We are a radio-control brand, and we want a servo made under contract for our range. It is a standard-size analog position servo with metal gears, for steering 1/8 and 1/10 scale cars and for larger model aircraft.

1. Volume: 100,000 a year.
2. Frame: the cut-out is 41 x 20.7 mm. Four screws stand on a 49 x 9.5 mm pattern, with standard grommets that need 4.4 mm holes, open toward the ends.
3. Room: 30 mm below the mounting face and 20 mm above it, to the end of the shaft. The lead leaves low at the output end, where 8 mm is free beyond the cut-out. The servo is tilted in, lead first.
4. Horns: the shaft takes our 25-tooth horns, 5.9 mm across, with an M3 screw. At least 3.5 mm of the spline stands free.
5. Strength and speed at 6 V: 1.5 N m at stall, and 60° in 0.16 s. Horns are 10 to 25 mm long. It must also run on 4.8 V packs; tell us what it gives there.
6. It holds 0.5 N m for long periods.
7. Pulses of 900 to 2100 µs command 120°. Stray pulses must never turn the output through more than 200° in all.
8. Free play at the horn: 1.5° at most.
9. Supply: 4.8 to 6 V from the receiver and no more than 3 A, through a three-pole JR plug at 2.54 mm pitch. The lead is at least 240 mm long.
10. Environment: -10 to 55 °C, a 1 m drop, and random vibration of 0.04 g²/Hz.
11. Mass: 65 g at most.
12. An owner can reach and change the gears with a screwdriver, without unsoldering anything.

# The design

## A ratio pinned from both sides

On a 10 mm horn, 1.5 N m is 150 N, acting near the end of the spline. That is the strength case. The lasting case is a third of it.

The 3 A limit sets the motor: brushed, 17 x 17.5 mm, 6 V, 2 Ω. Lead and bridge add about 0.4 Ω, so stall takes 6 / 2.4 = 2.5 A and gives 7.9 mN m. At 93% per stage, four stages pass 75%:

- Torque asks for at least 1.5 / (0.0079 x 0.75) = 253 : 1.
- Speed asks for 375°/s. At 16,000 rpm that allows at most 256 : 1.

I choose 51/11 x 51/11 x 36/10 x 33/10 = 255 : 1. There is almost no margin either way.

## Fitting it between 20 mm walls

The case is 40.5 x 20.2 mm at its widest, the lower seam. The motor stands upright at the far end under a deck, with the gears above it.

| Choice | Taken | Alternative, and why it loses |
|---|---|---|
| Stages | four | Three need 6.3 : 1 each. A 63-tooth last wheel 17 mm across has module 0.26, and its 10-tooth pinion keeps 0.1 mm of metal over a 2 mm pin. |
| Second gear | above the motor, on its axis | Its wheel is 15.7 mm across in a 17.6 mm room. It can move only 1 mm sideways, so a shaft beside the motor's doesn't fit. |
| Output support | two ball bearings | Plain bushes at 280 N each, friction 0.15 and 3 mm radius lose 0.25 N m, a sixth of the stall torque. |
| Lower bearing | in a recess under the output gear | Below the gear it adds its own 2.5 mm to the height. |

The second wheel is a bell. It sits over a moulded tower that bridges the motor pinion and holds the second gear's pin. The first and third gears share one pin, 11 mm from the output and 9.3 mm from the motor.

## Where bronze stops and hard steel starts

Root stress is force / (face x module x 0.3), with 0.3 as an approximate form factor.

| Stage | Module | Working face, mm | Pinion tooth force at stall, N | Root stress, MPa |
|---|---|---|---|---|
| 1 | 0.3 | 1.2 | 4.8 | 44 |
| 2 | 0.3 | 1.4 | 21 | 160 |
| 3 | 0.4 | 1.9 | 73 | 320 |
| 4 | 0.5 | 4.0 | 196 | 330 |

Bronze pinions on brass wheels carry the first two stages. In the last two, the flanks see about 1,600 MPa of contact pressure (stage 4: 52 N/mm on radii of 1.0 and 3.3 mm), so both sides are case-hardened steel. Pinions are shifted by +0.4 module, which thickens their roots.

The shared pin bends under both meshes of the third gear. Taken as point loads, they give about 700 N mm, or 900 MPa in 2 mm of hardened steel. A 1.5 mm pin would see 2,100 MPa.

## The output shaft and its overloaded bearings

The bearings are 6 x 10 x 2.5 mm, with centres 7.2 mm apart. The horn force acts 12.45 mm above the lower one, so the upper takes 150 x 12.45 / 7.2 = 259 N, plus 23 N from the teeth. The lower can reach 280 N. The static rating is about 220 N, so both are over it at stall on a 10 mm horn. At 0.5 N m they take 94 N. A 12 mm bearing under the gear would cut into the stop pin's hole, whose edge is 5.8 mm from the axis. A steady stall passes: 220 / 282 = 0.78, and handbooks allow about 0.5 for slow ball bearings that needn't run quietly. Under heavy shocks they ask for about 1.5, so knocks through a car's steering call for a rating of at least 1.5 x 282 = 423 N. That stays open: it takes stronger bearings, or a servo saver in the linkage if you agree.

The lower bearing sits on a moulded post. At its foot the stress is 280 N x 5.15 mm / 31 mm³ = 47 MPa, before the blend's own stress raiser. PBT-GF30 breaks at about 130 MPa when cool, but at less in 55 °C and at weld lines; what reserve is left has to be worked out.

A steel pin in the output gear meets two lugs in the top cover at ±90°.

## Measuring the angle without play

A potentiometer under the deck reads the output directly. Its 1.6 mm blade enters an acetal fork with 1.52 mm between its jaws. Each jaw presses with about 5 N, so gear backlash doesn't enter the measurement.

An analog amplifier compares the wiper with the pulse and drives the motor through an H-bridge.

## Pieces and processes at 100,000 a year

| Pieces | Material | Process | What it asks of the shape |
|---|---|---|---|
| Middle case, top and bottom covers | PBT-GF30 | injection moulding | draft; the lower core forms the tower's window through the deck |
| Output gear | MIM-8620, a case-hardening steel close to 16MnCr5 | metal injection moulding; tapped, wheel hardened, seats ground, nickel plated | 0.2 mm tooth root radii |
| Second and third pinions, third wheel | case-hardening steel 16MnCr5 | turned, hobbed, case-hardened | pinion bores lapped after the wheels are pressed on |
| Motor and first pinions | phosphor bronze | turned, reamed, hobbed | open ends for the hob |
| First and second wheels | brass C360 | turned, reamed, hobbed | the bell takes a second holding |
| Pin bushes (3) | brass C360 | turned, knurled | lead-ins at both ends |
| Drive key | acetal | injection moulding | flat fork |
| Boot | TPE | injection moulding | a side core for the wires |
| Board | FR4 | etched, placed, reflowed | parts on top only |
| Pad; label | foam; PET | die cut | flat outline |

Bought parts are the motor, potentiometer, bearings, gear pins, stop pin, screws, wires and plug.

Gear seats lie in position zones of 0.04 mm. That takes mould pins corrected after first shots.

## Wires, assembly and opening it again

The motor's tags solder straight into the board. Three thin wires with slack loops run to the potentiometer. The 265 mm lead leaves through a soft boot squeezed in the lower seam. No wire crosses a moving joint.

Build order:

1. Deck bush, potentiometer, then the motor with its pinion, glued in from below.
2. Board, lead and boot.
3. The first gear slides under the tower's roof and drops into mesh. Both pins follow, then the bell.
4. The potentiometer is set to neutral. The output gear goes on, then the third gear, because its wheel overlaps the output gear.
5. Top cover. Two hollow dowels reach their sockets 0.2 mm before the pins reach their bushes.
6. Bottom cover, with a foam pad under the board, and four 2 x 30 mm screws from below.

With those screws out, the top cover lifts off and the gears come out, all but the motor pinion, which is pressed on its shaft. The first gear slides out once its pin is drawn by hand. Motor and board stay soldered together.

## Verdict against the brief

| Need | Result |
|---|---|
| 1 Volume | Processes suit it; not costed |
| 2 Frame | Met: 40.5 x 20.2 mm in 41 x 20.7 mm; 4.4 mm slotted holes on 49 x 9.5 mm |
| 3 Room | Met: 26.5 of 30 mm below, 16.5 of 20 mm above; boot 4.8 of 8 mm out. Tilting it in to be tested |
| 4 Horns | Met: 25 teeth, 5.9 mm, M3, 4 mm free where 3.5 mm is asked |
| 5 Torque, speed | 1.51 N m and 0.16 s by calculation, with under 1% to spare on an assumed 93% per stage; to be tested, and if either falls short the motor must change. Bearings miss their static rating at stall on short horns and are too weak for steering knocks: open, as above. At 4.8 V: about 1.2 N m and 0.20 s |
| 6 Holding 0.5 N m | 0.9² x 2 Ω = 1.6 W, an estimated 60 K rise. In 55 °C air the warm copper's resistance makes that about 90 K, so 145 °C: not shown. The winding's limit has to be had from the motor's maker, then tested |
| 7 Travel | Stops allow 180° of the 200°, but have no reserve at full speed, so the pulse timer must end the travel before them (see below). Their strength and the pulse scale to be tested |
| 8 Free play | Estimated 0.85° from teeth and gear pins, about 1.5° with centres 0.08 mm wide, and play on the lower post adds up to 0.5° (0.07 mm at the teeth, 8.25 mm from the axis): no margin, and missed at that limit. The gear centres and the post's size must be held closer, at more mould cost; how close has to be worked out, then tested |
| 9 Supply | Lead of 265 mm, over the 240 mm, and JR plug: met. 2.5 A at stall. A reversal at full speed would briefly draw about 12 V / 2.4 Ω = 5 A: missed. The bridge must limit the motor's current to 2.8 A, which isn't in the model yet; with 5 mA for the logic that would make 2.81 A. The limit slows reversals; to be tested |
| 10 Environment | To be tested |
| 11 Mass | Met: 55.6 g of 65 g |
| 12 Gear access | Met for the gears above the deck, with four screws; missed for the motor pinion, which stays with the glued and soldered motor. Would you accept a spare middle case, complete with motor and board, instead? |

Weak spots:

- Running into the stops at full speed makes an estimated 3 N m, which leaves the lower post and the lugs no reserve. The pulse timer must therefore ignore pulses outside 800 to 2200 µs, which would end commanded travel at ±70°, short of the stops. It has no such window so far.
- A long stall at full current would put 2.5² x 2 = 12.5 W into the motor and overheat it, and the bridge's own current and heat limits don't prevent that. The amplifier must therefore be made to cut a lasting stall back to 0.9 A, which leaves 0.5 N m; after how long has to be tested.
- The seams are plain laps and the shaft has no seal, so water gets in.

The model that follows doesn't yet hold the gear centres and the lower post closely enough for the free play, and its electronics lack the current, stall and pulse limits. It can't be released until these are worked out and made, and the bearings and the motor pinion are settled with you.

design.py (build123d, millimetres) builds the pieces and their assembly, and ends with product, the parts list, where each made piece names the folder of its shop programs. Its other words: bodies: what moves as one, the first standing still; joins: how the copies of a body hold; joints: a tree, each at 0 in the pose drawn; stops: copies that meet at the end of a range; couples: gears, screws, belts and cables; cables: drawn only; order: each copy with the way it comes from, and how far; show: about six seconds of the product at work; part_of: the larger machine; yearly: how many are made in a year; spec: the ratings, loads, sizes and flows of such a product; drives: what moves each axis; tolerances: datums, sizes and fits that matter, by piece. Part 1 of 2:

FILE: design.py
"""Standard-size analog servo with metal gears: 40.5 x 20.2 x 38, 1.5 N m, 0.16 s for 60 degrees at 6 V."""
from functools import cache
from math import acos, cos, hypot, pi, radians, sin, sqrt, tan
from typing import NamedTuple

from build123d import *


# ---- Outside. The case is widest at its lower seam, and narrows both ways by its draft.
LENGTH, WIDTH, HEIGHT = 40.5, 20.2, 38
DRAFT, CORNER_R, EDGE_R = 0.5, 0.5, 0.2
LOWER_SEAM, UPPER_SEAM, SHOULDER, SHOULDER_STEP_W, SHOULDER_STEP_H = 5.5, 26.5, 35.7, 0.35, 0.25
ROUND_DECK_D, ROUND_DECK_TOP, DECK_BLEND_R = 19.6, 37.4, 1.5
BOSS_D, BOSS_TOP, STEP_D, STEP_TOP, SHAFT_HOLE_D = 13, 38.7, 11, 39, 6.2
PANEL_W, PANEL_FRONT, PANEL_BACK, PANEL_RIM, RECESS_DEPTH = 17.3, 1.7, 14.4, 0.7, 0.3
PANEL_Y = (PANEL_FRONT + PANEL_BACK) / 2
TONGUE_R, TONGUE_Y, BULGE_R, BULGE_Y = 2.7, 1.9, 5.3, 11.2
LABEL_W, LABEL_L, LABEL_R, LABEL_T = 15.5, 10.9, 1.3, 0.2
TAB_SPAN, TAB_T, TAB_R = 55.6, 2.5, 2
MOUNT_X, MOUNT_Y, MOUNT_D, MOUNT_SLOT = 9.5, 49, 4.4, 2.5  # four grommet holes for a standard servo bay
RIB_T, RIB_H, RIB_L, RIB_R = 0.8, 1.8, 6.6, 0.3
BASE_INSET, BASE_DRAFT, BASE_CORNER_R = 0.15, 1, 0.8
BEVEL_W, BEVEL_H, BEVEL_R, FOOT_R = 1.2, 3, 4, 0.6
SCREW_X, SCREW_Y, NOTCH_R, NOTCH_TOP = 15.2, 35.5, 2.3, 1.4
BOOT_Z, FLANGE_W, FLANGE_H, FLANGE_T, FLANGE_R = 4.4, 6.8, 4, 1.1, 0.3
SLEEVE_W, SLEEVE_H, SLEEVE_L, SLEEVE_R, SLEEVE_TAPER = 5.7, 3, 3.7, 1.2, 4
SPLINE_TEETH, SPLINE_D, SPLINE_ROOT_D, SPLINE_LAND = 25, 5.9, 5.2, 0.1  # for standard 25T horns
SPLINE_TOP, SPLINE_CHAMFER = 43, 0.35
HORN_SCREW_D, HORN_THREAD, HORN_DRILL_D, HORN_DRILL_DEPTH, HORN_SINK_D = 3, 5.5, 2.5, 7, 3.3  # M3 horn screw


class Teeth(NamedTuple):
    module: float
    count: int
    shift: float
    topping: float = 0
    thinning: float = 0.03  # this gear's share of the backlash
    root_fillet: float = 0  # of moulded teeth; hobbed ones take theirs from the hob

    @property
    def tip_d(self):
        return self.module * (self.count + 2 * (1 + self.shift - self.topping))

    @property
    def root_d(self):
        return self.module * (self.count - 2.5 + 2 * self.shift)


# ---- Gear train: four spur stages, 255 : 1
PRESSURE_ANGLE, SHIFT, TOPPING = 20, 0.4, 0.1
MOTOR_PINION, FIRST_WHEEL = Teeth(0.3, 11, SHIFT, TOPPING), Teeth(0.3, 51, -SHIFT)
FIRST_PINION, SECOND_WHEEL = MOTOR_PINION, FIRST_WHEEL
SECOND_PINION, THIRD_WHEEL = Teeth(0.4, 10, SHIFT, TOPPING, 0.02), Teeth(0.4, 36, -0.14, 0, 0.02)  # shifted to the first two stages' centre distance
THIRD_PINION, OUTPUT_WHEEL = Teeth(0.5, 10, SHIFT, TOPPING, 0.025), Teeth(0.5, 33, 0.15, 0.05, 0.025, 0.2)  # shifted out for the strength of its roots
OUTPUT_CENTRES = 11
OUTPUT_Y = -(LENGTH - WIDTH) / 2
CENTRE_Y = OUTPUT_Y + OUTPUT_CENTRES
MOTOR_Y = CENTRE_Y + MOTOR_PINION.module * (MOTOR_PINION.count + FIRST_WHEEL.count) / 2
PIN_D, CENTRE_PIN_L, TOWER_PIN_L = 2, 13.8, 7.8
RUNNING_BORE, PRESS, LEAD_IN, END_PLAY = 2.03, 0.02, 0.3, 0.1  # a pinion's bore is brought to size after its wheel is pressed on
FIRST_SPIGOT_D, FIRST_SPIGOT_L, FIRST_PINION_FACE = 2.7, 1.4, 2.25
FIRST_WHEEL_FACE, FIRST_HUB_D = 1.2, 4.6
SECOND_SPIGOT_D, SECOND_SPIGOT_L, SECOND_PINION_FACE = 3.2, 1.6, 2.4
SECOND_WHEEL_FACE, BELL_D, BELL_H, BELL_CAP_D, BELL_BORE, BELL_DEPTH = 1.4, 10.4, 5.4, 7, 8, 4.45
THIRD_SPIGOT_D, THIRD_PRESS, THIRD_WHEEL_FACE, THIRD_PINION_FACE = 4, 0.03, 2, 4.6
MOTOR_PINION_FACE, MOTOR_PINION_Z = 2.8, 23.6
BUSH_D, BUSH_L, BUSH_BORE, BUSH_CHAMFER, BUSH_BOSS_D, BUSH_PROUD = 3.6, 1.7, 2.01, 0.15, 5.8, 0.15
BUSH_LEAD_IN, COVER_BUSH_Z, PIN_TOP = 0.25, 35.1, 36.5

# ---- Output gear and its two bearings, MR106
BEARING_BORE, BEARING_D, BEARING_W, INNER_RING_D, OUTER_RING_BORE, RING_CHAMFER = 6, 10, 2.5, 7.3, 8.7, 0.12
OUTPUT_Z, OUTPUT_FACE, UPPER_BEARING_Z = 28.3, 4.1, 35.5
COLLAR_D, COLLAR_L, SEAT_L, SEAT_PLAY, SEAT_PRESS = 6.6, 2.8, 2.8, 0.02, 0.01  # every gear has 0.3 of end play in all
RELIEF_D, RELIEF_DEPTH = 8.8, 0.2
STOP_PIN_D, STOP_PIN_L, STOP_PIN_WALL, STOP_PIN_R, STOP_PIN_PROUD, STOP_BOSS_D, TRAVEL = 2, 6, 0.4, 6.8, 2.7, 3.8, 180

# ---- Drive key between the output gear and the potentiometer's blade
POCKET_W, POCKET_L, POCKET_R, KEY_PRESS = 4, 3.4, 0.3, 0.08
KEY_L, KEY_H, JAW_T, JAW_L, JAW_GAP, GRIP_L, GRIP_SQUEEZE = 2.6, 3.9, 1, 2.9, 1.7, 0.4, 0.08  # each jaw presses with 5 N
BLADE_T, BLADE_L, BLADE_ENTRY = 1.6, 2.3, 1.9

# ---- Inside of the case
WALL, COVER_WALL, THIN_WALL, FLOOR, INSIDE_R = 1.3, 1.1, 0.85, 1.2, 0.4
TRAY_STEP, TRAY_WALL, TRAY_DRAFT = 2.3, 1.6, 15
LIP_T, LIP_H, LIP_PLAY, LIP_TAPER, LIP_END, LIP_GAP = 0.5, 0.6, 0.08, 7, 0.3, 6
DOWEL_D, DOWEL_BORE, DOWEL_L, SOCKET_SLOT, SOCKET_COLUMN_R, SCREW_WAIST = 3.4, 1.9, 1.6, 0.2, 2.5, 15
COLUMN_R, SCREW_D, SCREW_L, SCREW_HOLE_D, PILOT_D, PILOT_TIP_ROOM = 2.2, 2, 30, 2.3, 1.75, 0.6
SCREW_PITCH, SCREW_HEAD_D, SCREW_HEAD_H = 0.64, 3.5, 1.3  # JIS B 1122 pan head, type B thread
DECK_UNDER, DECK_TOP, DECK_RIB_T, MOTOR_SEAT_D = 23, 24.4, 1.2, 10
GEAR_ROOM, OUTPUT_ROOM_D, PLASTIC_PRESS, PILOT_PLAY, SEAT_LEAD = 0.2, 18, 0.04, 0.02, 0.15
SEAT_ZONE, PILOT_ZONE, DOWEL_BAND = 0.04, 0.06, 0.015  # position of the gears' seats and of the lower core's pilots; size of dowels and sockets
POST_BAND, COVER_SEAT_BAND = [-0.06, 0.02], [-0.065, 0.03]  # sizes of the output bearings' moulded seats
POST_D, POST_L, POST_BORE, POST_FLAT, POST_FOOT_R, FLAT_FOOT_R = 7.2, 2.3, 3.6, 2.8, 1.5, 0.6
TOWER_D, WINDOW_W, TOWER_DRAFT, TOWER_ROOF, WINDOW_TOP, TOWER_TOP = 6.9, 7.3, 3, 27.6, 28.2, 30.8
SEAT_RING_D, SEAT_SETBACK, LUG_X, LUG_W, LUG_T, LUG_FOOT, LUG_HOLLOW, LUG_PLAY = 12.4, 0.3, 5.3, 3.8, 4.4, 32.9, 0.5, 0.03
CRADLE_T, CRADLE_Z, CRADLE_END, GLUE_GAP = 1.1, 13, 3.3, 0.12
PEG_X, PEG_D, PEG_L, PEG_BOSS_D, PEG_HOLE_D = 5.5, 1.5, 1, 2.4, 1.6
LEDGE_X, LEDGE_Y, LEDGE_T = 6.8, -14.1, 1.2
NECK_L, INNER_FLANGE_T, NOTCH_H = 1.4, 0.9, 2.5  # the notch squeezes the boot's neck by a sixth, onto the wires

# ---- Motor, potentiometer, board and lead
MOTOR_D, MOTOR_L, MOTOR_Z, MOTOR_BOSS_D, MOTOR_BOSS_H, MOTOR_TAIL_H = 17, 17.5, 21.8, 5, 1.2, 0.7
ARMATURE_D, ARMATURE_L, COMMUTATOR_D, AIR_GAP, END_BELL_T, UNIT_PLAY = 11, 9, 4, 0.3, 1.5, 0.05
MOTOR_TAG_PITCH, MOTOR_TAG_W, MOTOR_TAG_T, MOTOR_TAG_L, MOTOR_TAG_HOLE = 12, 1, 0.3, 2.4, 1.3
POT_W, POT_L, POT_H, POT_Z, POT_BUSH_D, POT_BUSH_H, POT_SHAFT_D = 9, 11, 4.6, 18, 5, 2.5, 3
POT_EAR_PITCH, POT_EAR_D, POT_EAR_T, POT_SCREW_L, POT_COLLAR_D = 13.2, 3.6, 1, 6, 7.4
POT_TAG_PITCH, POT_TAG_X, POT_TAG_L, LOOP_Z, LOOP_STEP = 2.5, -3.5, 1.6, 7.5, 0.9
BOARD_W, BOARD_L, BOARD_T, BOARD_R = 16.6, 30.4, 1, 1
BOARD_TOP = MOTOR_Z - MOTOR_L - MOTOR_TAIL_H
LEAD_PAD_Y, LEAD_PAD_PITCH, LEAD_HOLE = -13.4, 2, 0.9
POT_PAD_X, POT_PAD_Y, POT_PAD_PITCH, POT_HOLE = -7.1, -1.7, 1.7, 0.6
PAD_W, PAD_L, PAD_T, PAD_R = 9, 20, 2, 1
WIRE_D, POT_WIRE_D, LEAD_L, COIL_R, COIL_TURNS, COIL_Y = 1.3, 0.7, 265, 14.5, 2.5, -48
PLUG_W, PLUG_L, PLUG_T, PLUG_PITCH, PLUG_KEY = 7.9, 14, 2.6, 2.54, 0.6  # JR receiver plug
CONTACT_W, CONTACT_L, PLUG_NOSE = 1.6, 11, 1

# ---- Places that follow
DECK_BUSH_TOP = DECK_TOP + BUSH_PROUD
FIRST_Z = DECK_BUSH_TOP + END_PLAY
THIRD_Z = FIRST_Z + FIRST_SPIGOT_L + FIRST_PINION_FACE + END_PLAY
SECOND_Z = TOWER_TOP + END_PLAY
OUTPUT_L = SPLINE_TOP - OUTPUT_Z
SPLINE_START = OUTPUT_FACE + COLLAR_L + SEAT_L
POCKET_MOUTH = BEARING_W + RELIEF_DEPTH
BLADE_TIP = OUTPUT_Z + POCKET_MOUTH + BLADE_ENTRY
DOWELS = [(SCREW_X / 2, -SCREW_Y / 2), (SCREW_X / 2, SCREW_Y / 2)]
PLUG_X = 2 * COIL_R
PLUG_Y = COIL_Y + LEAD_L - (-LENGTH / 2 - COIL_Y) - 2 * pi * COIL_R * COIL_TURNS
STANDING = (Align.CENTER, Align.CENTER, Align.MIN)
HANGING = (Align.CENTER, Align.CENTER, Align.MAX)


def level(z):
    return Plane.XY.offset(z)


def outline(z, wall=0):
    """Width and length of the case at a height, less a wall all round."""
    inset = (z - LOWER_SEAM) * tan(radians(DRAFT)) + wall
    return WIDTH - 2 * inset, LENGTH - 2 * inset


def screw_places():
    return GridLocations(SCREW_X, SCREW_Y, 2, 2)


def corner_blocks(radius):
    """Four blocks that fill the case's corners, each rounded about its screw."""
    with BuildSketch() as blocks:
        with GridLocations(SCREW_X + 2 * radius, SCREW_Y + 2 * radius, 2, 2):
            RectangleRounded(4 * radius, 4 * radius, radius)
    return blocks.sketch


def lip(z, wall, column_r):
    """The four lips of a cover's half-lap, between its screw columns."""
    with BuildSketch() as strips:
        Rectangle(*outline(z, wall - LIP_T))
        Rectangle(*outline(z, wall), mode=Mode.SUBTRACT)
        add(corner_blocks(column_r + 2 * LIP_END), mode=Mode.SUBTRACT)
    return strips.sketch


def drafted(start, end, angle=DRAFT, mode=Mode.ADD, end_r=0):
    """Extrudes the last sketch from one height to another; its sides lean in by the angle, and its far edges may be rounded."""
    neutral = Plane((0, 0, start), z_dir=(0, 0, end - start))
    prisms = extrude(amount=end - start, mode=Mode.PRIVATE).solids()
    solids = [prism.draft([f for f in prism.faces() if abs(f.normal_at().Z) < 0.5], neutral, angle) for prism in prisms]
    if end_r:
        solids = [solid.fillet(end_r, solid.faces().sort_by(Axis.Z, reverse=end < start)[-1].edges()) for solid in solids]
    return add(solids, mode=mode)


def tooth_outline(teeth):
    """Involute teeth, the first one centred on +X."""
    angle = radians(PRESSURE_ANGLE)
    base_r, root_r, tip_r = teeth.module * teeth.count / 2 * cos(angle), teeth.root_d / 2, teeth.tip_d / 2
    half_at_base = (pi / 2 + 2 * teeth.shift * tan(angle) - teeth.thinning / teeth.module) / teeth.count + tan(angle) - angle

    def polar(r, a):
        return r * cos(a), r * sin(a)

    def half(r):
        roll = acos(min(1, base_r / r))
        return half_at_base - tan(roll) + roll

    start_r, foot, pitch = max(base_r, root_r), half(root_r), 2 * pi / teeth.count
    if teeth.root_fillet:  # tangent to the flank and to the root circle
        centre_r = root_r + teeth.root_fillet
        start_r = hypot(base_r, sqrt(centre_r ** 2 - base_r ** 2) - teeth.root_fillet)
        foot = half(centre_r) + teeth.root_fillet / base_r
    radii = [start_r + (tip_r - start_r) * (k / 4) ** 1.5 for k in range(5)]
    with BuildLine() as tooth:
        for side in (-1, 1):
            Spline([polar(r, side * half(r)) for r in radii])
            ends = polar(root_r, side * foot), polar(start_r, side * half(start_r))
            if teeth.root_fillet:
                RadiusArc(*ends, -side * teeth.root_fillet)
            elif start_r > root_r:
                Line(*ends)
        ThreePointArc(polar(tip_r, -half(tip_r)), polar(tip_r, 0), polar(tip_r, half(tip_r)))
        ThreePointArc(polar(root_r, foot), polar(root_r, pitch / 2), polar(root_r, pitch - foot))
    return Face(Wire([edge.rotate(Axis.Z, 360 * k / teeth.count) for k in range(teeth.count) for edge in tooth.edges()]))


def spline_corners():
    """The spline's V teeth, with a land at each tip and root."""
    pitch = 2 * pi / SPLINE_TEETH
    return [(d / 2 * cos(a := (k + phase) * pitch + side * SPLINE_LAND / d), d / 2 * sin(a))
            for k in range(SPLINE_TEETH) for d, phase in ((SPLINE_D, 0), (SPLINE_ROOT_D, 0.5)) for side in (-1, 1)]


def rim(part, diameter, z, y=0, x=0):
    """The circular edge of that diameter at that height."""
    circles = part.edges().filter_by(GeomType.CIRCLE)
    return [e for e in circles if abs(e.radius - diameter / 2) < 0.002 and (e.arc_center - Vector(x, y, z)).length < 0.002]


# ================================================================ Case

def tab_rib():
    """The rib on the far tab, with its sloping back rounded."""
    tab_top, wall_y = UPPER_SEAM + TAB_T, outline(SHOULDER)[1] / 2
    with BuildPart() as rib:
        with BuildSketch(Plane.YZ):
            Polygon((wall_y, UPPER_SEAM + RIB_T), (wall_y + RIB_L, UPPER_SEAM + RIB_T), (wall_y + RIB_L, tab_top), (wall_y, tab_top + RIB_H), align=None)
        extrude(amount=RIB_T / 2, both=True)
        fillet(rib.edges().sort_by(SortBy.LENGTH)[-2:], RIB_R)
    return rib.part


@cache
def top_cover_skin():
    width, length = outline(UPPER_SEAM)
    tab_top, deck_foot = UPPER_SEAM + TAB_T, SHOULDER - SHOULDER_STEP_H
    with BuildPart() as skin:
        # Walls, and the small step round their upper edge
        with BuildSketch(level(UPPER_SEAM)):
            RectangleRounded(width, length, CORNER_R)
        drafted(UPPER_SEAM, deck_foot)
        with BuildSketch(level(deck_foot)):
            RectangleRounded(*outline(deck_foot, SHOULDER_STEP_W), EDGE_R)
        drafted(deck_foot, SHOULDER, end_r=EDGE_R / 2)
        # Mounting tabs, each with two slotted holes and a rib
        with BuildSketch(level(UPPER_SEAM)):
            RectangleRounded(width, TAB_SPAN, TAB_R)
        drafted(UPPER_SEAM, tab_top, end_r=EDGE_R)
        with BuildSketch(level(tab_top)):
            with GridLocations(MOUNT_X, MOUNT_Y, 2, 2):
                Circle(MOUNT_D / 2)
            with GridLocations(MOUNT_X, MOUNT_Y + MOUNT_D, 2, 2):
                Rectangle(MOUNT_SLOT, MOUNT_D)
        drafted(tab_top, UPPER_SEAM, mode=Mode.SUBTRACT)
        with PolarLocations(0, 2):
            add(tab_rib())
        # Raised deck over the gears, blended into its neck, and the curved step at the far end
        with BuildSketch(level(deck_foot)) as deck:
            with Locations((0, OUTPUT_Y)):
                Circle(ROUND_DECK_D / 2)
                Rectangle(PANEL_W, TONGUE_Y + PANEL_RIM - OUTPUT_Y, align=(Align.CENTER, Align.MIN))
            fillet(deck.vertices().group_by(Axis.Y)[-2], DECK_BLEND_R)
            with Locations((0, BULGE_Y)):
                Circle(BULGE_R)
        drafted(deck_foot, ROUND_DECK_TOP, end_r=EDGE_R)
        # Label panel with its tongue and recess
        with BuildSketch(level(deck_foot)):
            with Locations((0, PANEL_Y)):
                Rectangle(PANEL_W, PANEL_BACK - PANEL_FRONT)
            with Locations((0, TONGUE_Y)):
                Circle(TONGUE_R)
        drafted(deck_foot, HEIGHT, end_r=EDGE_R / 2)
        with BuildSketch(level(HEIGHT)):
            with Locations((0, PANEL_Y)):
                Rectangle(PANEL_W - 2 * PANEL_RIM, PANEL_BACK - PANEL_FRONT - 2 * PANEL_RIM)
        drafted(HEIGHT, HEIGHT - RECESS_DEPTH, mode=Mode.SUBTRACT)
        # Two-step boss round the shaft
        for diameter, foot, top, radius in ((BOSS_D, ROUND_DECK_TOP, BOSS_TOP, EDGE_R), (STEP_D, BOSS_TOP, STEP_TOP, EDGE_R / 2)):
            with BuildSketch(level(foot)):
                with Locations((0, OUTPUT_Y)):
                    Circle(diameter / 2)
            drafted(foot, top)
            fillet(skin.edges().group_by(Axis.Z)[-1], radius)
    return skin.part


def seat(diameter, depth, way):
    """A plain seat with a lead-in, cut upward (way 1) or downward (-1) from the current places."""
    radii = (diameter / 2 + SEAT_LEAD, diameter / 2)[::way]
    Cylinder(diameter / 2, depth, align=STANDING if way > 0 else HANGING, mode=Mode.SUBTRACT)
    Cone(*radii, LEAD_IN, align=STANDING if way > 0 else HANGING, mode=Mode.SUBTRACT)


def pilots(places, mouth, tip, mouth_d=SCREW_HOLE_D):
    """Pilot holes with a lead-in, cut upward for screws that end at the height tip."""
    with BuildPart() as holes:
        with BuildSketch(level(mouth)), Locations(places):
            Circle(PILOT_D / 2)
        drafted(mouth, tip + PILOT_TIP_ROOM)
        with Locations([(x, y, mouth) for x, y in places]):
            Cone(mouth_d / 2, PILOT_D / 2 - EDGE_R, LEAD_IN + EDGE_R, align=STANDING)
    return holes.part


@cache
def make_top_cover():
    ceiling, roof = SHOULDER - COVER_WALL, ROUND_DECK_TOP - COVER_WALL
    seat_mouth, seat_top = UPPER_BEARING_Z + SEAT_SETBACK, UPPER_BEARING_Z + BEARING_W
    with BuildSketch() as round_room, Locations((0, OUTPUT_Y)):
        Circle(ROUND_DECK_D / 2 - WALL)
    with BuildSketch() as panel_room, Locations((0, OUTPUT_Y)):
        Rectangle(PANEL_W - 2 * THIN_WALL, PANEL_BACK - THIN_WALL - OUTPUT_Y, align=(Align.CENTER, Align.MIN))
    with BuildSketch() as bulge_room, Locations((0, BULGE_Y)):
        Circle(BULGE_R - THIN_WALL)
    with BuildPart() as cover:
        add(top_cover_skin())
        # Gear room between four screw columns, widened round the output gear
        with BuildSketch(level(UPPER_SEAM)):
            Rectangle(*outline(UPPER_SEAM, COVER_WALL))
            add(corner_blocks(COLUMN_R), mode=Mode.SUBTRACT)
        drafted(UPPER_SEAM, ceiling, mode=Mode.SUBTRACT, end_r=INSIDE_R)
        with BuildSketch(level(UPPER_SEAM)):
            with Locations((0, OUTPUT_Y)):
                Circle(OUTPUT_ROOM_D / 2)
        drafted(UPPER_SEAM, LUG_FOOT + INSIDE_R, mode=Mode.SUBTRACT, end_r=INSIDE_R)
        for room in (round_room.sketch, panel_room.sketch, bulge_room.sketch):
            with BuildSketch(level(ceiling - INSIDE_R)):
                add(room)
            drafted(ceiling - INSIDE_R, roof, mode=Mode.SUBTRACT, end_r=INSIDE_R)
        # Lugs that the stop pin meets, hollowed to its radius
        with BuildSketch(level(LUG_FOOT)):
            with Locations((LUG_X, OUTPUT_Y + STOP_PIN_D / 2 - LUG_HOLLOW)):
                Rectangle(LUG_W, LUG_T, align=(Align.MIN, Align.MIN))
            with Locations((STOP_PIN_R, OUTPUT_Y)):
                Circle(STOP_PIN_D / 2 + LUG_PLAY, mode=Mode.SUBTRACT)
            mirror(about=Plane.YZ)
        add(drafted(LUG_FOOT, roof, -DRAFT, Mode.PRIVATE) & top_cover_skin())
        # Seat of the upper bearing; its ceiling touches the outer ring only, and its mouth is set back to clear the stop pin
        with Locations((0, OUTPUT_Y, seat_mouth)):
            Cylinder(SEAT_RING_D / 2, roof - seat_mouth, align=STANDING)
            seat(BEARING_D - PLASTIC_PRESS, seat_top - seat_mouth, 1)
        with Locations((0, OUTPUT_Y, seat_top)):
            Cylinder(RELIEF_D / 2, RELIEF_DEPTH, align=STANDING, mode=Mode.SUBTRACT)
            Cylinder(SHAFT_HOLE_D / 2, STEP_TOP - seat_top, align=STANDING, mode=Mode.SUBTRACT)
        # Pockets of the two pin bushes
        mouth = COVER_BUSH_Z + BUSH_PROUD
        with Locations((0, CENTRE_Y, mouth), (0, MOTOR_Y, mouth)):
            Cylinder(BUSH_BOSS_D / 2, roof - mouth, align=STANDING)
            seat(BUSH_D - PLASTIC_PRESS, BUSH_L - BUSH_PROUD, 1)
        # Two hollow dowels round the screws; they locate the cover before the gear pins reach their bushes
        with BuildSketch(level(UPPER_SEAM)), Locations(DOWELS):
            Circle(DOWEL_D / 2)
        extrude(amount=-DOWEL_L)
        chamfer(cover.edges().group_by(Axis.Z)[0], LEAD_IN)
        with BuildSketch(level(UPPER_SEAM)), Locations(DOWELS):
            Circle(DOWEL_BORE / 2)
        drafted(UPPER_SEAM, UPPER_SEAM - DOWEL_L, -DRAFT, Mode.SUBTRACT)
        with Locations([(x, y, UPPER_SEAM - DOWEL_L) for x, y in DOWELS]):
            Cone(SCREW_HOLE_D / 2, DOWEL_BORE / 2, LEAD_IN, align=STANDING, mode=Mode.SUBTRACT)
        # Pilot holes of the case screws, and the lips that close the seam
        add(pilots(DOWELS, UPPER_SEAM, NOTCH_TOP + SCREW_L, DOWEL_BORE), mode=Mode.SUBTRACT)
        add(pilots([(-x, y) for x, y in DOWELS], UPPER_SEAM, NOTCH_TOP + SCREW_L), mode=Mode.SUBTRACT)
        with BuildSketch(level(UPPER_SEAM)):
            add(lip(UPPER_SEAM, COVER_WALL, SOCKET_COLUMN_R))
            with Locations((0, OUTPUT_Y)):
                Rectangle(WIDTH, LIP_GAP, mode=Mode.SUBTRACT)
                Rectangle(LIP_GAP, WIDTH, mode=Mode.SUBTRACT)
        drafted(UPPER_SEAM, UPPER_SEAM - LIP_H, LIP_TAPER)
    return cover.part


def motor_pocket(z):
    """The room round the motor's can at a height; it widens downward by the draft."""
    with BuildSketch() as pocket, Locations((0, MOTOR_Y)):
        Circle(MOTOR_D / 2 + GLUE_GAP + (MOTOR_Z - z) * tan(radians(DRAFT)))
    return pocket.sketch


def tower_window():
    """Where the first wheel reaches in under the tower's roof; it goes down through the deck, so that the lower core forms it."""
    front, back = MOTOR_Y - WINDOW_W / 2, CENTRE_Y + FIRST_WHEEL.tip_d / 2 + GEAR_ROOM
    with BuildPart() as window:
        with BuildSketch(level(WINDOW_TOP)):
            with Locations((0, (front + back) / 2)):
                Rectangle(WINDOW_W, back - front)
        drafted(WINDOW_TOP, MOTOR_Z, -TOWER_DRAFT)
    return window.part


@cache
def make_middle_case():
    rebate, mid_wall = LIP_H + GEAR_ROOM, outline(DECK_UNDER, WALL / 2)[0] / 2
    with BuildPart() as case:
        with BuildSketch(level(LOWER_SEAM)):
            RectangleRounded(WIDTH, LENGTH, CORNER_R)
        drafted(LOWER_SEAM, UPPER_SEAM)
        # Rooms under and over the gear deck, each with the rebate for a cover's lips
        for seam, deck, cover_wall, column_r, way in ((LOWER_SEAM, DECK_UNDER, WALL, COLUMN_R, 1), (UPPER_SEAM, DECK_TOP, COVER_WALL, SOCKET_COLUMN_R, -1)):
            with BuildSketch(level(seam)):
                Rectangle(*outline(seam, WALL))
                add(corner_blocks(column_r), mode=Mode.SUBTRACT)
            drafted(seam, deck, mode=Mode.SUBTRACT, end_r=INSIDE_R)
            with BuildSketch(level(seam)):
                Rectangle(*outline(seam, cover_wall - LIP_T - LIP_PLAY))
                add(corner_blocks(column_r + LIP_END), mode=Mode.SUBTRACT)
            extrude(amount=way * rebate, mode=Mode.SUBTRACT)
        # The far screw columns are hollowed for the motor's can
        with BuildSketch(level(LOWER_SEAM)):
            add(motor_pocket(LOWER_SEAM))
        drafted(LOWER_SEAM, MOTOR_Z, mode=Mode.SUBTRACT)
        # Motor seat with its ribs, the peg that clocks the motor, and the curved wall of its pocket
        with BuildSketch(level(DECK_UNDER)):
            with Locations((0, MOTOR_Y)):
                Circle(MOTOR_SEAT_D / 2)
                with Locations((0, -DECK_RIB_T)):
                    Rectangle(MOTOR_D, MOTOR_D, align=(Align.CENTER, Align.MAX), mode=Mode.SUBTRACT)
                Rectangle(2 * mid_wall, DECK_RIB_T)
                Rectangle(DECK_RIB_T, 2 * mid_wall)
            with Locations((0, CENTRE_Y)):
                Circle(BUSH_BOSS_D / 2)
            with Locations((PEG_X, MOTOR_Y)):
                Circle(PEG_BOSS_D / 2)
        drafted(DECK_UNDER, MOTOR_Z)
        with Locations((PEG_X, MOTOR_Y, MOTOR_Z)):
            Cylinder(PEG_D / 2, PEG_L, align=HANGING)
        chamfer(rim(case, PEG_D, MOTOR_Z - PEG_L, MOTOR_Y, PEG_X), LEAD_IN)
        with BuildSketch(level(DECK_UNDER)):
            with Locations((0, MOTOR_Y)):
                Circle(MOTOR_D / 2 + GLUE_GAP + CRADLE_T)
                Rectangle(2 * mid_wall, 4 * CRADLE_END)
                Circle(MOTOR_D / 2 + GLUE_GAP, mode=Mode.SUBTRACT)
            with Locations((0, MOTOR_Y - CRADLE_END)):
                Rectangle(2 * mid_wall, MOTOR_D, align=(Align.CENTER, Align.MAX), mode=Mode.INTERSECT)
        drafted(DECK_UNDER, CRADLE_Z)
        # Tower over the motor pinion, open toward the first wheel, with the socket of the second gear's pin
        with BuildSketch(level(TOWER_TOP)):
            with Locations((0, MOTOR_Y)):
                Circle(TOWER_D / 2)
        drafted(TOWER_TOP, DECK_TOP, -TOWER_DRAFT)
        with BuildSketch(level(MOTOR_Z)):
            with Locations((0, MOTOR_Y)):
                Circle((MOTOR_BOSS_D + PILOT_PLAY) / 2)
        drafted(MOTOR_Z, TOWER_ROOF, mode=Mode.SUBTRACT)
        add(tower_window(), mode=Mode.SUBTRACT)
        with Locations((0, MOTOR_Y, TOWER_TOP)):
            seat(PIN_D - PRESS, TOWER_TOP - PIN_TOP + TOWER_PIN_L, -1)
        # Post of the lower bearing, blended into the deck; a flat lets the first wheel by
        with BuildSketch(level(OUTPUT_Z)):
            with Locations((0, OUTPUT_Y)):
                Circle(POST_D / 2)
        drafted(OUTPUT_Z, DECK_TOP, -DRAFT)
        fillet(rim(case, POST_D + 2 * (OUTPUT_Z - DECK_TOP) * tan(radians(DRAFT)), DECK_TOP, OUTPUT_Y), POST_FOOT_R)
        with Locations((0, OUTPUT_Y, OUTPUT_Z)):
            Cylinder((BEARING_BORE - PILOT_PLAY) / 2, POST_L, align=STANDING)
        chamfer(rim(case, BEARING_BORE - PILOT_PLAY, OUTPUT_Z + POST_L, OUTPUT_Y), LEAD_IN)
        with BuildSketch(level(OUTPUT_Z + POST_L)):
            with Locations((0, OUTPUT_Y + POST_FLAT)):
                Rectangle(POST_D + 2 * POST_FOOT_R, POST_D / 2, align=(Align.CENTER, Align.MIN))
        drafted(OUTPUT_Z + POST_L, DECK_TOP, mode=Mode.SUBTRACT, end_r=FLAT_FOOT_R)
        # Collar and two screw bosses for the potentiometer, on a cross of ribs that holds the post upright
        with BuildSketch(level(DECK_UNDER)):
            with Locations((0, OUTPUT_Y)):
                Circle(POT_COLLAR_D / 2)
                Rectangle(2 * mid_wall, DECK_RIB_T)
                with GridLocations(POT_EAR_PITCH, 0, 2, 1):
                    Circle(COLUMN_R)
                with GridLocations(POT_EAR_PITCH / 2 + mid_wall, 0, 2, 1):
                    Rectangle(mid_wall - POT_EAR_PITCH / 2, 2 * COLUMN_R)
            with Locations((0, CENTRE_Y)):
                Rectangle(DECK_RIB_T, OUTPUT_CENTRES + mid_wall, align=(Align.CENTER, Align.MAX))
        drafted(DECK_UNDER, POT_Z)
        with BuildSketch(level(POT_Z)):
            with Locations((0, OUTPUT_Y)):
                Circle(POST_BORE / 2)
        drafted(POT_Z, OUTPUT_Z + POST_L, mode=Mode.SUBTRACT)
        with Locations((0, OUTPUT_Y, POT_Z)):
            seat(POT_BUSH_D + 2 * PILOT_PLAY, POT_BUSH_H + LEAD_IN, 1)
        add(pilots([(k * POT_EAR_PITCH / 2, OUTPUT_Y) for k in (-1, 1)], POT_Z, POT_Z - POT_EAR_T + POT_SCREW_L), mode=Mode.SUBTRACT)
        # Pocket of the centre bush
        with Locations((0, CENTRE_Y, DECK_TOP)):
            seat(BUSH_D - PLASTIC_PRESS, BUSH_L - BUSH_PROUD, -1)
            Cylinder(SCREW_HOLE_D / 2, DECK_TOP - PIN_TOP + CENTRE_PIN_L, align=HANGING, mode=Mode.SUBTRACT)
        # Two ledges that reach down to the board
        for size, end, angle in (((mid_wall - LEDGE_X, COLUMN_R), DECK_UNDER, -DRAFT), ((LEDGE_T, LEDGE_T), BOARD_TOP, DRAFT)):
            with BuildSketch(level(LOWER_SEAM + rebate)):
                with Locations((LEDGE_X, LEDGE_Y)):
                    Rectangle(*size, align=(Align.MIN, Align.MAX))
                mirror(about=Plane.YZ)
            drafted(LOWER_SEAM + rebate, end, angle)
        # Ways of the case screws, cored from both ends
        for seam in (LOWER_SEAM, UPPER_SEAM):
            with BuildSketch(level(SCREW_WAIST)):
                with screw_places():
                    Circle(SCREW_HOLE_D / 2)
            drafted(SCREW_WAIST, seam, -DRAFT, Mode.SUBTRACT)
        # Sockets of the cover's dowels, round beside the output and slotted at the far end
        with BuildSketch(level(UPPER_SEAM)):
            with Locations(DOWELS[0]):
                Circle((DOWEL_D + PILOT_PLAY) / 2)
            with Locations(DOWELS[1]):
                SlotCenterToCenter(SOCKET_SLOT, DOWEL_D + PILOT_PLAY, rotation=90)
        extrude(amount=-DOWEL_L - GEAR_ROOM, mode=Mode.SUBTRACT)
        # Upper part of the boot's notch
        with Locations((0, -LENGTH / 2, BOOT_Z)):
            Box(SLEEVE_W, 2 * NECK_L, NOTCH_H, mode=Mode.SUBTRACT)
    return case.part


@cache
def bottom_cover_skin():
    with BuildPart() as skin:
        with BuildSketch(level(LOWER_SEAM)):
            Rectangle(*outline(LOWER_SEAM, BASE_INSET))
        drafted(LOWER_SEAM, 0, BASE_DRAFT)
        # Bevelled and blended lower edges
        chamfer(skin.edges().group_by(Axis.Z)[0], BEVEL_W, BEVEL_H, reference=skin.faces().sort_by(Axis.Z)[0])
        fillet(skin.edges().filter_by(Plane.XY).group_by(Axis.Z)[1], BEVEL_R)
        fillet(skin.edges() - skin.edges().filter_by(Plane.XY), BASE_CORNER_R)
        fillet(skin.edges().group_by(Axis.Z)[0], FOOT_R)
        # A notch at each corner for the screw's head
        with BuildSketch(level(NOTCH_TOP)):
            add(corner_blocks(NOTCH_R))
        drafted(NOTCH_TOP, 0, -BASE_DRAFT, Mode.SUBTRACT)
    return skin.part


@cache
def make_bottom_cover():
    with BuildPart() as cover:
        add(bottom_cover_skin())
        # Tray for the board, stepped over the screw notches
        with BuildSketch(level(LOWER_SEAM)):
            Rectangle(*outline(LOWER_SEAM, WALL))
            add(corner_blocks(COLUMN_R), mode=Mode.SUBTRACT)
            add(motor_pocket(LOWER_SEAM))
        drafted(LOWER_SEAM, TRAY_STEP, mode=Mode.SUBTRACT)
        with BuildSketch(level(TRAY_STEP)):
            Rectangle(*outline(LOWER_SEAM, TRAY_WALL))
            add(corner_blocks(NOTCH_R + THIN_WALL), mode=Mode.SUBTRACT)
        drafted(TRAY_STEP, FLOOR, TRAY_DRAFT, Mode.SUBTRACT, INSIDE_R)
        with BuildSketch(level(NOTCH_TOP)):
            with screw_places():
                Circle(SCREW_HOLE_D / 2)
        drafted(NOTCH_TOP, LOWER_SEAM, -DRAFT, Mode.SUBTRACT)
        with BuildSketch(level(LOWER_SEAM)):
            add(lip(LOWER_SEAM, WALL, COLUMN_R))
        drafted(LOWER_SEAM, LOWER_SEAM + LIP_H, LIP_TAPER)
        # Notch that traps the boot
        with BuildSketch(level(BOOT_Z - NOTCH_H / 2)):
            with Locations((0, -LENGTH / 2)):
                Rectangle(SLEEVE_W, 2 * NECK_L)
        drafted(BOOT_Z - NOTCH_H / 2, LOWER_SEAM + LIP_H, -DRAFT, Mode.SUBTRACT)
    return cover.part


def boot_bore():
    """The way of the three wires, drafted toward the inside."""
    with BuildPart() as bore:
        with BuildSketch(Plane.XZ.offset(FLANGE_T + SLEEVE_L)):
            SlotOverall(3 * WIRE_D, WIRE_D)
        extrude(amount=-(SLEEVE_L + FLANGE_T + NECK_L + INNER_FLANGE_T), taper=-DRAFT)
    return bore.part


def make_boot():
    with BuildPart() as boot:
        with BuildSketch(Plane.XZ):
            RectangleRounded(FLANGE_W, FLANGE_H, FLANGE_R)
        extrude(amount=FLANGE_T)
        with BuildSketch(Plane.XZ.offset(FLANGE_T)):
            RectangleRounded(SLEEVE_W, SLEEVE_H, SLEEVE_R)
        extrude(amount=SLEEVE_L, taper=SLEEVE_TAPER)
        fillet(boot.edges().filter_by_position(Axis.Y, -FLANGE_T - EDGE_R, -FLANGE_T + EDGE_R), EDGE_R)
        # Neck and inner flange
        with BuildSketch(Plane.XZ):
            RectangleRounded(SLEEVE_W, SLEEVE_H, FLANGE_R)
        extrude(amount=-NECK_L)
        with BuildSketch(Plane.XZ.offset(-NECK_L)):
            RectangleRounded(FLANGE_W, FLANGE_H - 2 * EDGE_R, FLANGE_R)
        extrude(amount=-INNER_FLANGE_T)
        add(boot_bore(), mode=Mode.SUBTRACT)
    return boot.part


def make_label():
    with BuildPart() as label:
        with BuildSketch():
            RectangleRounded(LABEL_W, LABEL_L, LABEL_R)
        extrude(amount=LABEL_T)
    return label.part


# ================================================================ Gear train

def make_output_gear():
    with BuildPart() as gear:
        # The wheel, with a boss for the stop pin among the teeth that never mesh
        with BuildSketch():
            add(tooth_outline(OUTPUT_WHEEL), rotation=-90)
            with Locations((0, -STOP_PIN_R)):
                Circle(STOP_BOSS_D / 2)
        extrude(amount=OUTPUT_FACE)
        # Collar and seat of the upper bearing
        with Locations((0, 0, OUTPUT_FACE)):
            Cylinder(COLLAR_D / 2, COLLAR_L, align=STANDING)
            Cylinder((BEARING_BORE - SEAT_PLAY) / 2, COLLAR_L + SEAT_L, align=STANDING)
        # Spline, chamfered at its end, with the hole of the horn screw
        with BuildSketch(level(SPLINE_START)):
            Polygon(*spline_corners(), align=None)
        extrude(amount=OUTPUT_L - SPLINE_START)
        with BuildSketch(Plane.XZ):
            Polygon((SPLINE_D / 2 - SPLINE_CHAMFER, OUTPUT_L), (SPLINE_D / 2 + SPLINE_CHAMFER, OUTPUT_L - 2 * SPLINE_CHAMFER), (SPLINE_D / 2 + SPLINE_CHAMFER, OUTPUT_L), align=None)
        revolve(axis=Axis.Z, mode=Mode.SUBTRACT)
        with Locations((0, 0, OUTPUT_L)):
            CounterSinkHole(HORN_SCREW_D / 2, HORN_SINK_D / 2, HORN_THREAD, 90)
            Hole(HORN_DRILL_D / 2, HORN_DRILL_DEPTH)
        # Recess of the lower bearing, pocket of the drive key and hole of the stop pin
        Cylinder((BEARING_D - SEAT_PRESS) / 2, BEARING_W, align=STANDING, mode=Mode.SUBTRACT)
        chamfer(rim(gear, BEARING_D - SEAT_PRESS, 0), LEAD_IN)
        Cylinder(RELIEF_D / 2, POCKET_MOUTH, align=STANDING, mode=Mode.SUBTRACT)
        with BuildSketch(level(POCKET_MOUTH)):
            RectangleRounded(POCKET_L, POCKET_W, POCKET_R)
        extrude(amount=KEY_H, mode=Mode.SUBTRACT)
        recess_floor = gear.faces().filter_by(Plane.XY).sort_by_distance((0, 0, POCKET_MOUTH))[0]
        chamfer(recess_floor.inner_wires()[0].edges(), LEAD_IN)
        with Locations((0, -STOP_PIN_R, OUTPUT_FACE)):
            CounterSinkHole(STOP_PIN_D / 2, STOP_PIN_D / 2 + EDGE_R, STOP_PIN_L - STOP_PIN_PROUD, 90)
    return gear.part


def make_drive_key():
    """A fork: its head is pressed into the output gear, and its jaws, drawn as moulded, spring onto the potentiometer's blade"""
    head, jaw, grip = (POCKET_W + KEY_PRESS) / 2, JAW_GAP / 2, (BLADE_T - GRIP_SQUEEZE) / 2
    with BuildPart() as key:
        with BuildSketch() as fork:
            Polygon((0, JAW_L), (jaw, JAW_L), (jaw, LEAD_IN + GRIP_L + EDGE_R), (grip, LEAD_IN + GRIP_L), (grip, LEAD_IN), (grip + LEAD_IN, 0),
                    (jaw + JAW_T, 0), (jaw + JAW_T, JAW_L - EDGE_R), (head, JAW_L), (head, KEY_H - EDGE_R), (head - EDGE_R, KEY_H), (0, KEY_H), align=None)
            fillet(fork.vertices().sort_by_distance((jaw, JAW_L))[0], POCKET_R)
            mirror(about=Plane.YZ)
        extrude(amount=KEY_L / 2, both=True)
    return key.part


def pinion(teeth, face, spigot_d, spigot_l, press=PRESS):
    """A pinion that runs on a pin, standing on the spigot that is pressed into its wheel"""
    with BuildPart() as part:
        Cylinder((spigot_d + press) / 2, spigot_l, align=STANDING)
        with BuildSketch(level(spigot_l)):
            add(tooth_outline(teeth))
        extrude(amount=face)
        Hole(RUNNING_BORE / 2)
    return part.part


def make_first_pinion():
    return pinion(FIRST_PINION, FIRST_PINION_FACE, FIRST_SPIGOT_D, FIRST_SPIGOT_L)


def make_second_pinion():
    return pinion(SECOND_PINION, SECOND_PINION_FACE, SECOND_SPIGOT_D, SECOND_SPIGOT_L)


def make_third_pinion():
    return pinion(THIRD_PINION, THIRD_PINION_FACE, THIRD_SPIGOT_D, THIRD_WHEEL_FACE, THIRD_PRESS)


def make_motor_pinion():
    with BuildPart() as part:
        extrude(tooth_outline(MOTOR_PINION), amount=MOTOR_PINION_FACE)
        Hole(PIN_D / 2)
    return part.part


def make_first_wheel():
    with BuildPart() as wheel:
        Cylinder(FIRST_HUB_D / 2, FIRST_SPIGOT_L, align=STANDING)
        with BuildSketch(level(FIRST_SPIGOT_L)):
            add(tooth_outline(FIRST_WHEEL))
        extrude(amount=-FIRST_WHEEL_FACE)
        with Locations((0, 0, FIRST_SPIGOT_L)):
            CounterSinkHole(FIRST_SPIGOT_D / 2, FIRST_SPIGOT_D / 2 + LEAD_IN, counter_sink_angle=90)
    return wheel.part


def make_second_wheel():  # a bell that sits over the tower and lifts its pinion to the top level
    top = BELL_DEPTH + SECOND_SPIGOT_L
    with BuildPart() as wheel:
        extrude(tooth_outline(SECOND_WHEEL), amount=SECOND_WHEEL_FACE)
        Cylinder(BELL_D / 2, BELL_H, align=STANDING)
        Cylinder(BELL_CAP_D / 2, top, align=STANDING)
        Cylinder(BELL_BORE / 2, BELL_DEPTH, align=STANDING, mode=Mode.SUBTRACT)
        with Locations((0, 0, top)):
            CounterSinkHole(SECOND_SPIGOT_D / 2, SECOND_SPIGOT_D / 2 + LEAD_IN, counter_sink_angle=90)
    return wheel.part


def make_third_wheel():
    with BuildPart() as wheel:
        extrude(tooth_outline(THIRD_WHEEL), amount=THIRD_WHEEL_FACE)
        with Locations((0, 0, THIRD_WHEEL_FACE)):
            CounterSinkHole(THIRD_SPIGOT_D / 2, THIRD_SPIGOT_D / 2 + LEAD_IN, counter_sink_angle=90)
    return wheel.part


def make_pin_bush():
    with BuildPart() as bush:
        Cylinder(BUSH_D / 2, BUSH_L, align=STANDING)
        chamfer(bush.edges().filter_by(GeomType.CIRCLE), BUSH_CHAMFER)
        Hole(BUSH_BORE / 2)
        chamfer(rim(bush, BUSH_BORE, 0) + rim(bush, BUSH_BORE, BUSH_L), BUSH_LEAD_IN)
    return bush.part


# ================================================================ Board and pad

def board_holes():
    """Place and diameter of the plated holes: the lead's three, the potentiometer's three, the motor's two."""
    return ([((k * LEAD_PAD_PITCH, LEAD_PAD_Y), LEAD_HOLE) for k in (-1, 0, 1)]
            + [((POT_PAD_X, POT_PAD_Y + k * POT_PAD_PITCH), POT_HOLE) for k in (-1, 0, 1)]
            + [((k * MOTOR_TAG_PITCH / 2, MOTOR_Y), MOTOR_TAG_HOLE) for k in (-1, 1)])


def make_control_board():
    with BuildPart() as board:
        with BuildSketch():
            RectangleRounded(BOARD_W, BOARD_L, BOARD_R)
            for place, diameter in board_holes():
                with Locations(place):
                    Circle(diameter / 2, mode=Mode.SUBTRACT)
        extrude(amount=BOARD_T)
    return board.part


def make_board_pad():  # self-adhesive, drawn as cut; the bottom cover squeezes it by 30 per cent
    with BuildPart() as pad:
        with BuildSketch():
            RectangleRounded(PAD_W, PAD_L, PAD_R)
        extrude(amount=PAD_T)
    return pad.part


# ================================================================ Bought parts

def make_motor():  # front face at z = 0, with one locating hole on the side of the plus tag
    with BuildPart() as motor:
        Cylinder(MOTOR_D / 2, MOTOR_L, align=HANGING)
        fillet(motor.edges().group_by(Axis.Z)[-1], CORNER_R)
        Cylinder(MOTOR_BOSS_D / 2, MOTOR_BOSS_H, align=STANDING)
        chamfer(motor.edges().group_by(Axis.Z)[-1], LEAD_IN)
        with Locations((0, 0, -MOTOR_L)):
            Cylinder(MOTOR_BOSS_D / 2, MOTOR_TAIL_H, align=HANGING)
            with GridLocations(MOTOR_TAG_PITCH, 0, 2, 1):
                Box(MOTOR_TAG_T, MOTOR_TAG_W, MOTOR_TAG_L, align=HANGING)
        with Locations((0, 0, MOTOR_BOSS_H)):
            Hole(RUNNING_BORE / 2, MOTOR_BOSS_H + MOTOR_L + UNIT_PLAY)
        with Locations((PEG_X, 0, 0)):
            Hole(PEG_HOLE_D / 2, PEG_L + EDGE_R)
        with Locations((0, 0, -END_BELL_T)):
            Cylinder(ARMATURE_D / 2 + AIR_GAP, MOTOR_L - 2 * END_BELL_T, align=HANGING, mode=Mode.SUBTRACT)
    return motor.part


def make_motor_rotor():  # the shaft's end is knurled for the pinion
    with BuildPart() as rotor:
        with Locations((0, 0, -MOTOR_L)):
            Cylinder(PIN_D / 2, MOTOR_L - MOTOR_Z + MOTOR_PINION_Z, align=STANDING)
        with Locations((0, 0, MOTOR_PINION_Z - MOTOR_Z)):
            Cylinder((PIN_D + PRESS) / 2, MOTOR_PINION_FACE + LEAD_IN, align=STANDING)
        chamfer(rotor.edges().group_by(Axis.Z)[-1], LEAD_IN)
        with Locations((0, 0, -END_BELL_T - UNIT_PLAY)):
            Cylinder(COMMUTATOR_D / 2, MOTOR_L - 2 * (END_BELL_T + UNIT_PLAY), align=HANGING)
        with Locations((0, 0, -2 * END_BELL_T)):
            Cylinder(ARMATURE_D / 2, ARMATURE_L, align=HANGING)
    return rotor.part

def make_potentiometer():  # mounting face at z = 0
    with BuildPart() as pot:
        with BuildSketch():
            RectangleRounded(POT_W, POT_L, CORNER_R)
        extrude(amount=-POT_H)
        with BuildSketch():
            SlotCenterToCenter(POT_EAR_PITCH, POT_EAR_D)
            with GridLocations(POT_EAR_PITCH, 0, 2, 1):
                Circle(SCREW_HOLE_D / 2, mode=Mode.SUBTRACT)
        extrude(amount=-POT_EAR_T)
        Cylinder(POT_BUSH_D / 2, POT_BUSH_H, align=STANDING)
        with Locations((POT_TAG_X, 0, -POT_H)), GridLocations(0, POT_TAG_PITCH, 1, 3):
            Box(MOTOR_TAG_T, MOTOR_TAG_W, POT_TAG_L, align=HANGING)
        with Locations((0, 0, POT_BUSH_H)):
            Hole(POT_SHAFT_D / 2 + PRESS, POT_BUSH_H + POT_H - POT_EAR_T + UNIT_PLAY)
    return pot.part


def make_potentiometer_shaft():  # two flats form the blade that enters the drive key
    tip = BLADE_TIP - POT_Z
    with BuildPart() as shaft:
        with Locations((0, 0, POT_EAR_T - POT_H)):
            Cylinder(POT_SHAFT_D / 2, tip + POT_H - POT_EAR_T, align=STANDING)
        with Locations((0, 0, tip)), GridLocations(0, BLADE_T + POT_SHAFT_D, 1, 2):
            Box(POT_SHAFT_D, POT_SHAFT_D, BLADE_L, align=HANGING, mode=Mode.SUBTRACT)
        chamfer(shaft.edges().group_by(Axis.Z)[-1], LEAD_IN)
    return shaft.part


def ring(outside, bore):
    with BuildPart() as part:
        Cylinder(outside / 2, BEARING_W, align=STANDING)
        Hole(bore / 2)
        chamfer(part.edges().filter_by(GeomType.CIRCLE), RING_CHAMFER)
    return part.part


def make_bearing_inner_ring():
    return ring(INNER_RING_D, BEARING_BORE)


def make_bearing_outer_ring():
    with BuildPart() as part:
        add(ring(BEARING_D, OUTER_RING_BORE))
        with Locations((0, 0, BEARING_W / 2)):
            Cylinder(OUTER_RING_BORE / 2, BEARING_W - 2 * LEAD_IN)
            Hole(INNER_RING_D / 2 + PRESS)
    return part.part


def dowel(diameter, length):
    with BuildPart() as pin:
        Cylinder(diameter / 2, length, align=STANDING)
        chamfer(pin.edges().filter_by(GeomType.CIRCLE), EDGE_R)
    return pin.part


def make_centre_pin():
    return dowel(PIN_D, CENTRE_PIN_L)


def make_tower_pin():
    return dowel(PIN_D, TOWER_PIN_L)


def make_stop_pin():  # drawn as fitted, without its slit
    with BuildPart() as pin:
        add(dowel(STOP_PIN_D, STOP_PIN_L))
        Hole(STOP_PIN_D / 2 - STOP_PIN_WALL)
    return pin.part


def tapping_screw(length):
    """Pan-head tapping screw with a blunt end and a cross recess."""
    r, head_r, head_h = SCREW_D / 2, SCREW_HEAD_D / 2, SCREW_HEAD_H
    with BuildPart() as screw:
        with BuildSketch(Plane.XZ):
            with BuildLine():
                Polyline((0.7 * head_r, head_h), (0, head_h), (0, -length), (r - LEAD_IN, -length), (r, LEAD_IN - length), (r, 0), (head_r, 0), (head_r, head_h / 2))
                RadiusArc((head_r, head_h / 2), (0.7 * head_r, head_h), -r)
            make_face()
        revolve(axis=Axis.Z)
        with BuildSketch(level(head_h)):
            Rectangle(SCREW_D, r / 2)
            Rectangle(r / 2, SCREW_D)
        extrude(amount=-r, taper=8, mode=Mode.SUBTRACT)
    return screw.part


def make_case_screw():
    return tapping_screw(SCREW_L)


def make_potentiometer_screw():
    return tapping_screw(POT_SCREW_L)


def make_plug():  # the wires enter at y = 0; two bevelled edges key it
    with BuildPart() as plug:
        Box(PLUG_W, PLUG_L, PLUG_T, align=(Align.CENTER, Align.MIN, Align.CENTER))
        chamfer(plug.edges().filter_by(Axis.Y).group_by(Axis.Z)[0], PLUG_KEY)
        with GridLocations(PLUG_PITCH, 0, 3, 1):
            Box(CONTACT_W, PLUG_L - PLUG_NOSE, CONTACT_W, align=(Align.CENTER, Align.MIN, Align.CENTER), mode=Mode.SUBTRACT)
            Box(CONTACT_W / 2, PLUG_L, CONTACT_W / 2, align=(Align.CENTER, Align.MIN, Align.CENTER), mode=Mode.SUBTRACT)
            with Locations((0, PLUG_L / 2, 0)):
                Box(CONTACT_W, PLUG_T, PLUG_T, align=STANDING, mode=Mode.SUBTRACT)
    return plug.part


def make_plug_contact():
    with BuildPart() as contact:
        Box(CONTACT_W, CONTACT_L, CONTACT_W, align=(Align.CENTER, Align.MAX, Align.CENTER))
        Box(CONTACT_W / 2, CONTACT_L / 2, CONTACT_W / 2, align=(Align.CENTER, Align.MAX, Align.CENTER), mode=Mode.SUBTRACT)
    return contact.part


# ================================================================ Wires

def lead_wire(k):
    """Core k (-1, 0, 1) of the lead: from its pad, through the boot, round the coil to its contact."""
    x, radius, quarters = k * WIRE_D, COIL_R - k * WIRE_D, round(4 * COIL_TURNS)
    way = [([k * LEAD_PAD_PITCH, LEAD_PAD_Y, BOARD_TOP + WIRE_D / 2], [0, -1, 0]),
           ([x, -LENGTH / 2 + NECK_L + INNER_FLANGE_T, BOOT_Z], [0, -1, 0]),
           ([x, -LENGTH / 2 - FLANGE_T - SLEEVE_L, BOOT_Z], [0, -1, 0])]
    for quarter in range(quarters + 1):
        a, z = quarter * pi / 2, WIRE_D / 2 + WIRE_D * (quarters - quarter) / 4
        way.append(([COIL_R - radius * cos(a), COIL_Y - radius * sin(a), z], [sin(a), -cos(a), 0]))
    way.append(([PLUG_X - k * PLUG_PITCH, PLUG_Y, PLUG_T / 2], [0, 1, 0]))
    way.append(([PLUG_X - k * PLUG_PITCH, PLUG_Y + PLUG_L - PLUG_NOSE - CONTACT_L, PLUG_T / 2], [0, 1, 0]))
    return [["case", point, direction] for point, direction in way]


def potentiometer_wire(k):
    """Wire k (-1, 0, 1) from its tag to its pad, by a loop of slack that lets the board be lifted off."""
    tag_y, pad_y, z = OUTPUT_Y + k * POT_TAG_PITCH, POT_PAD_Y + k * POT_PAD_PITCH, LOOP_Z + k * LOOP_STEP
    way = [([POT_TAG_X, tag_y, POT_Z - POT_H - POT_TAG_L], [0, 0, -1]), ([0, tag_y, z], [1, 0, 0]),
           ([(pad_y - tag_y) / 2, (pad_y + tag_y) / 2, z], [0, 1, 0]), ([0, pad_y, z], [-1, 0, 0]),
           ([POT_TAG_X, pad_y, z], [-1, 0, 0]), ([POT_PAD_X, pad_y, BOARD_TOP], [0, 0, -1])]
    return [["case", point, direction] for point, direction in way]


def meshing(teeth, y, z, toward, gap=False, inverted=False):
    """The place of a gear with a tooth, or a gap, turned toward its mate (+1: along +y)."""
    return Pos(0, y, z) * Rot(0, 0, 90 * toward + gap * 180 / teeth.count) * Rot(180 * inverted, 0, 0)


if __name__ == "__main__":
    bush, inner_ring, outer_ring = make_pin_bush(), make_bearing_inner_ring(), make_bearing_outer_ring()
    case_screw, pot_screw, contact = make_case_screw(), make_potentiometer_screw(), make_plug_contact()
    third_top, head_down = THIRD_Z + THIRD_PINION_FACE + THIRD_WHEEL_FACE, Rot(180, 0, 0)
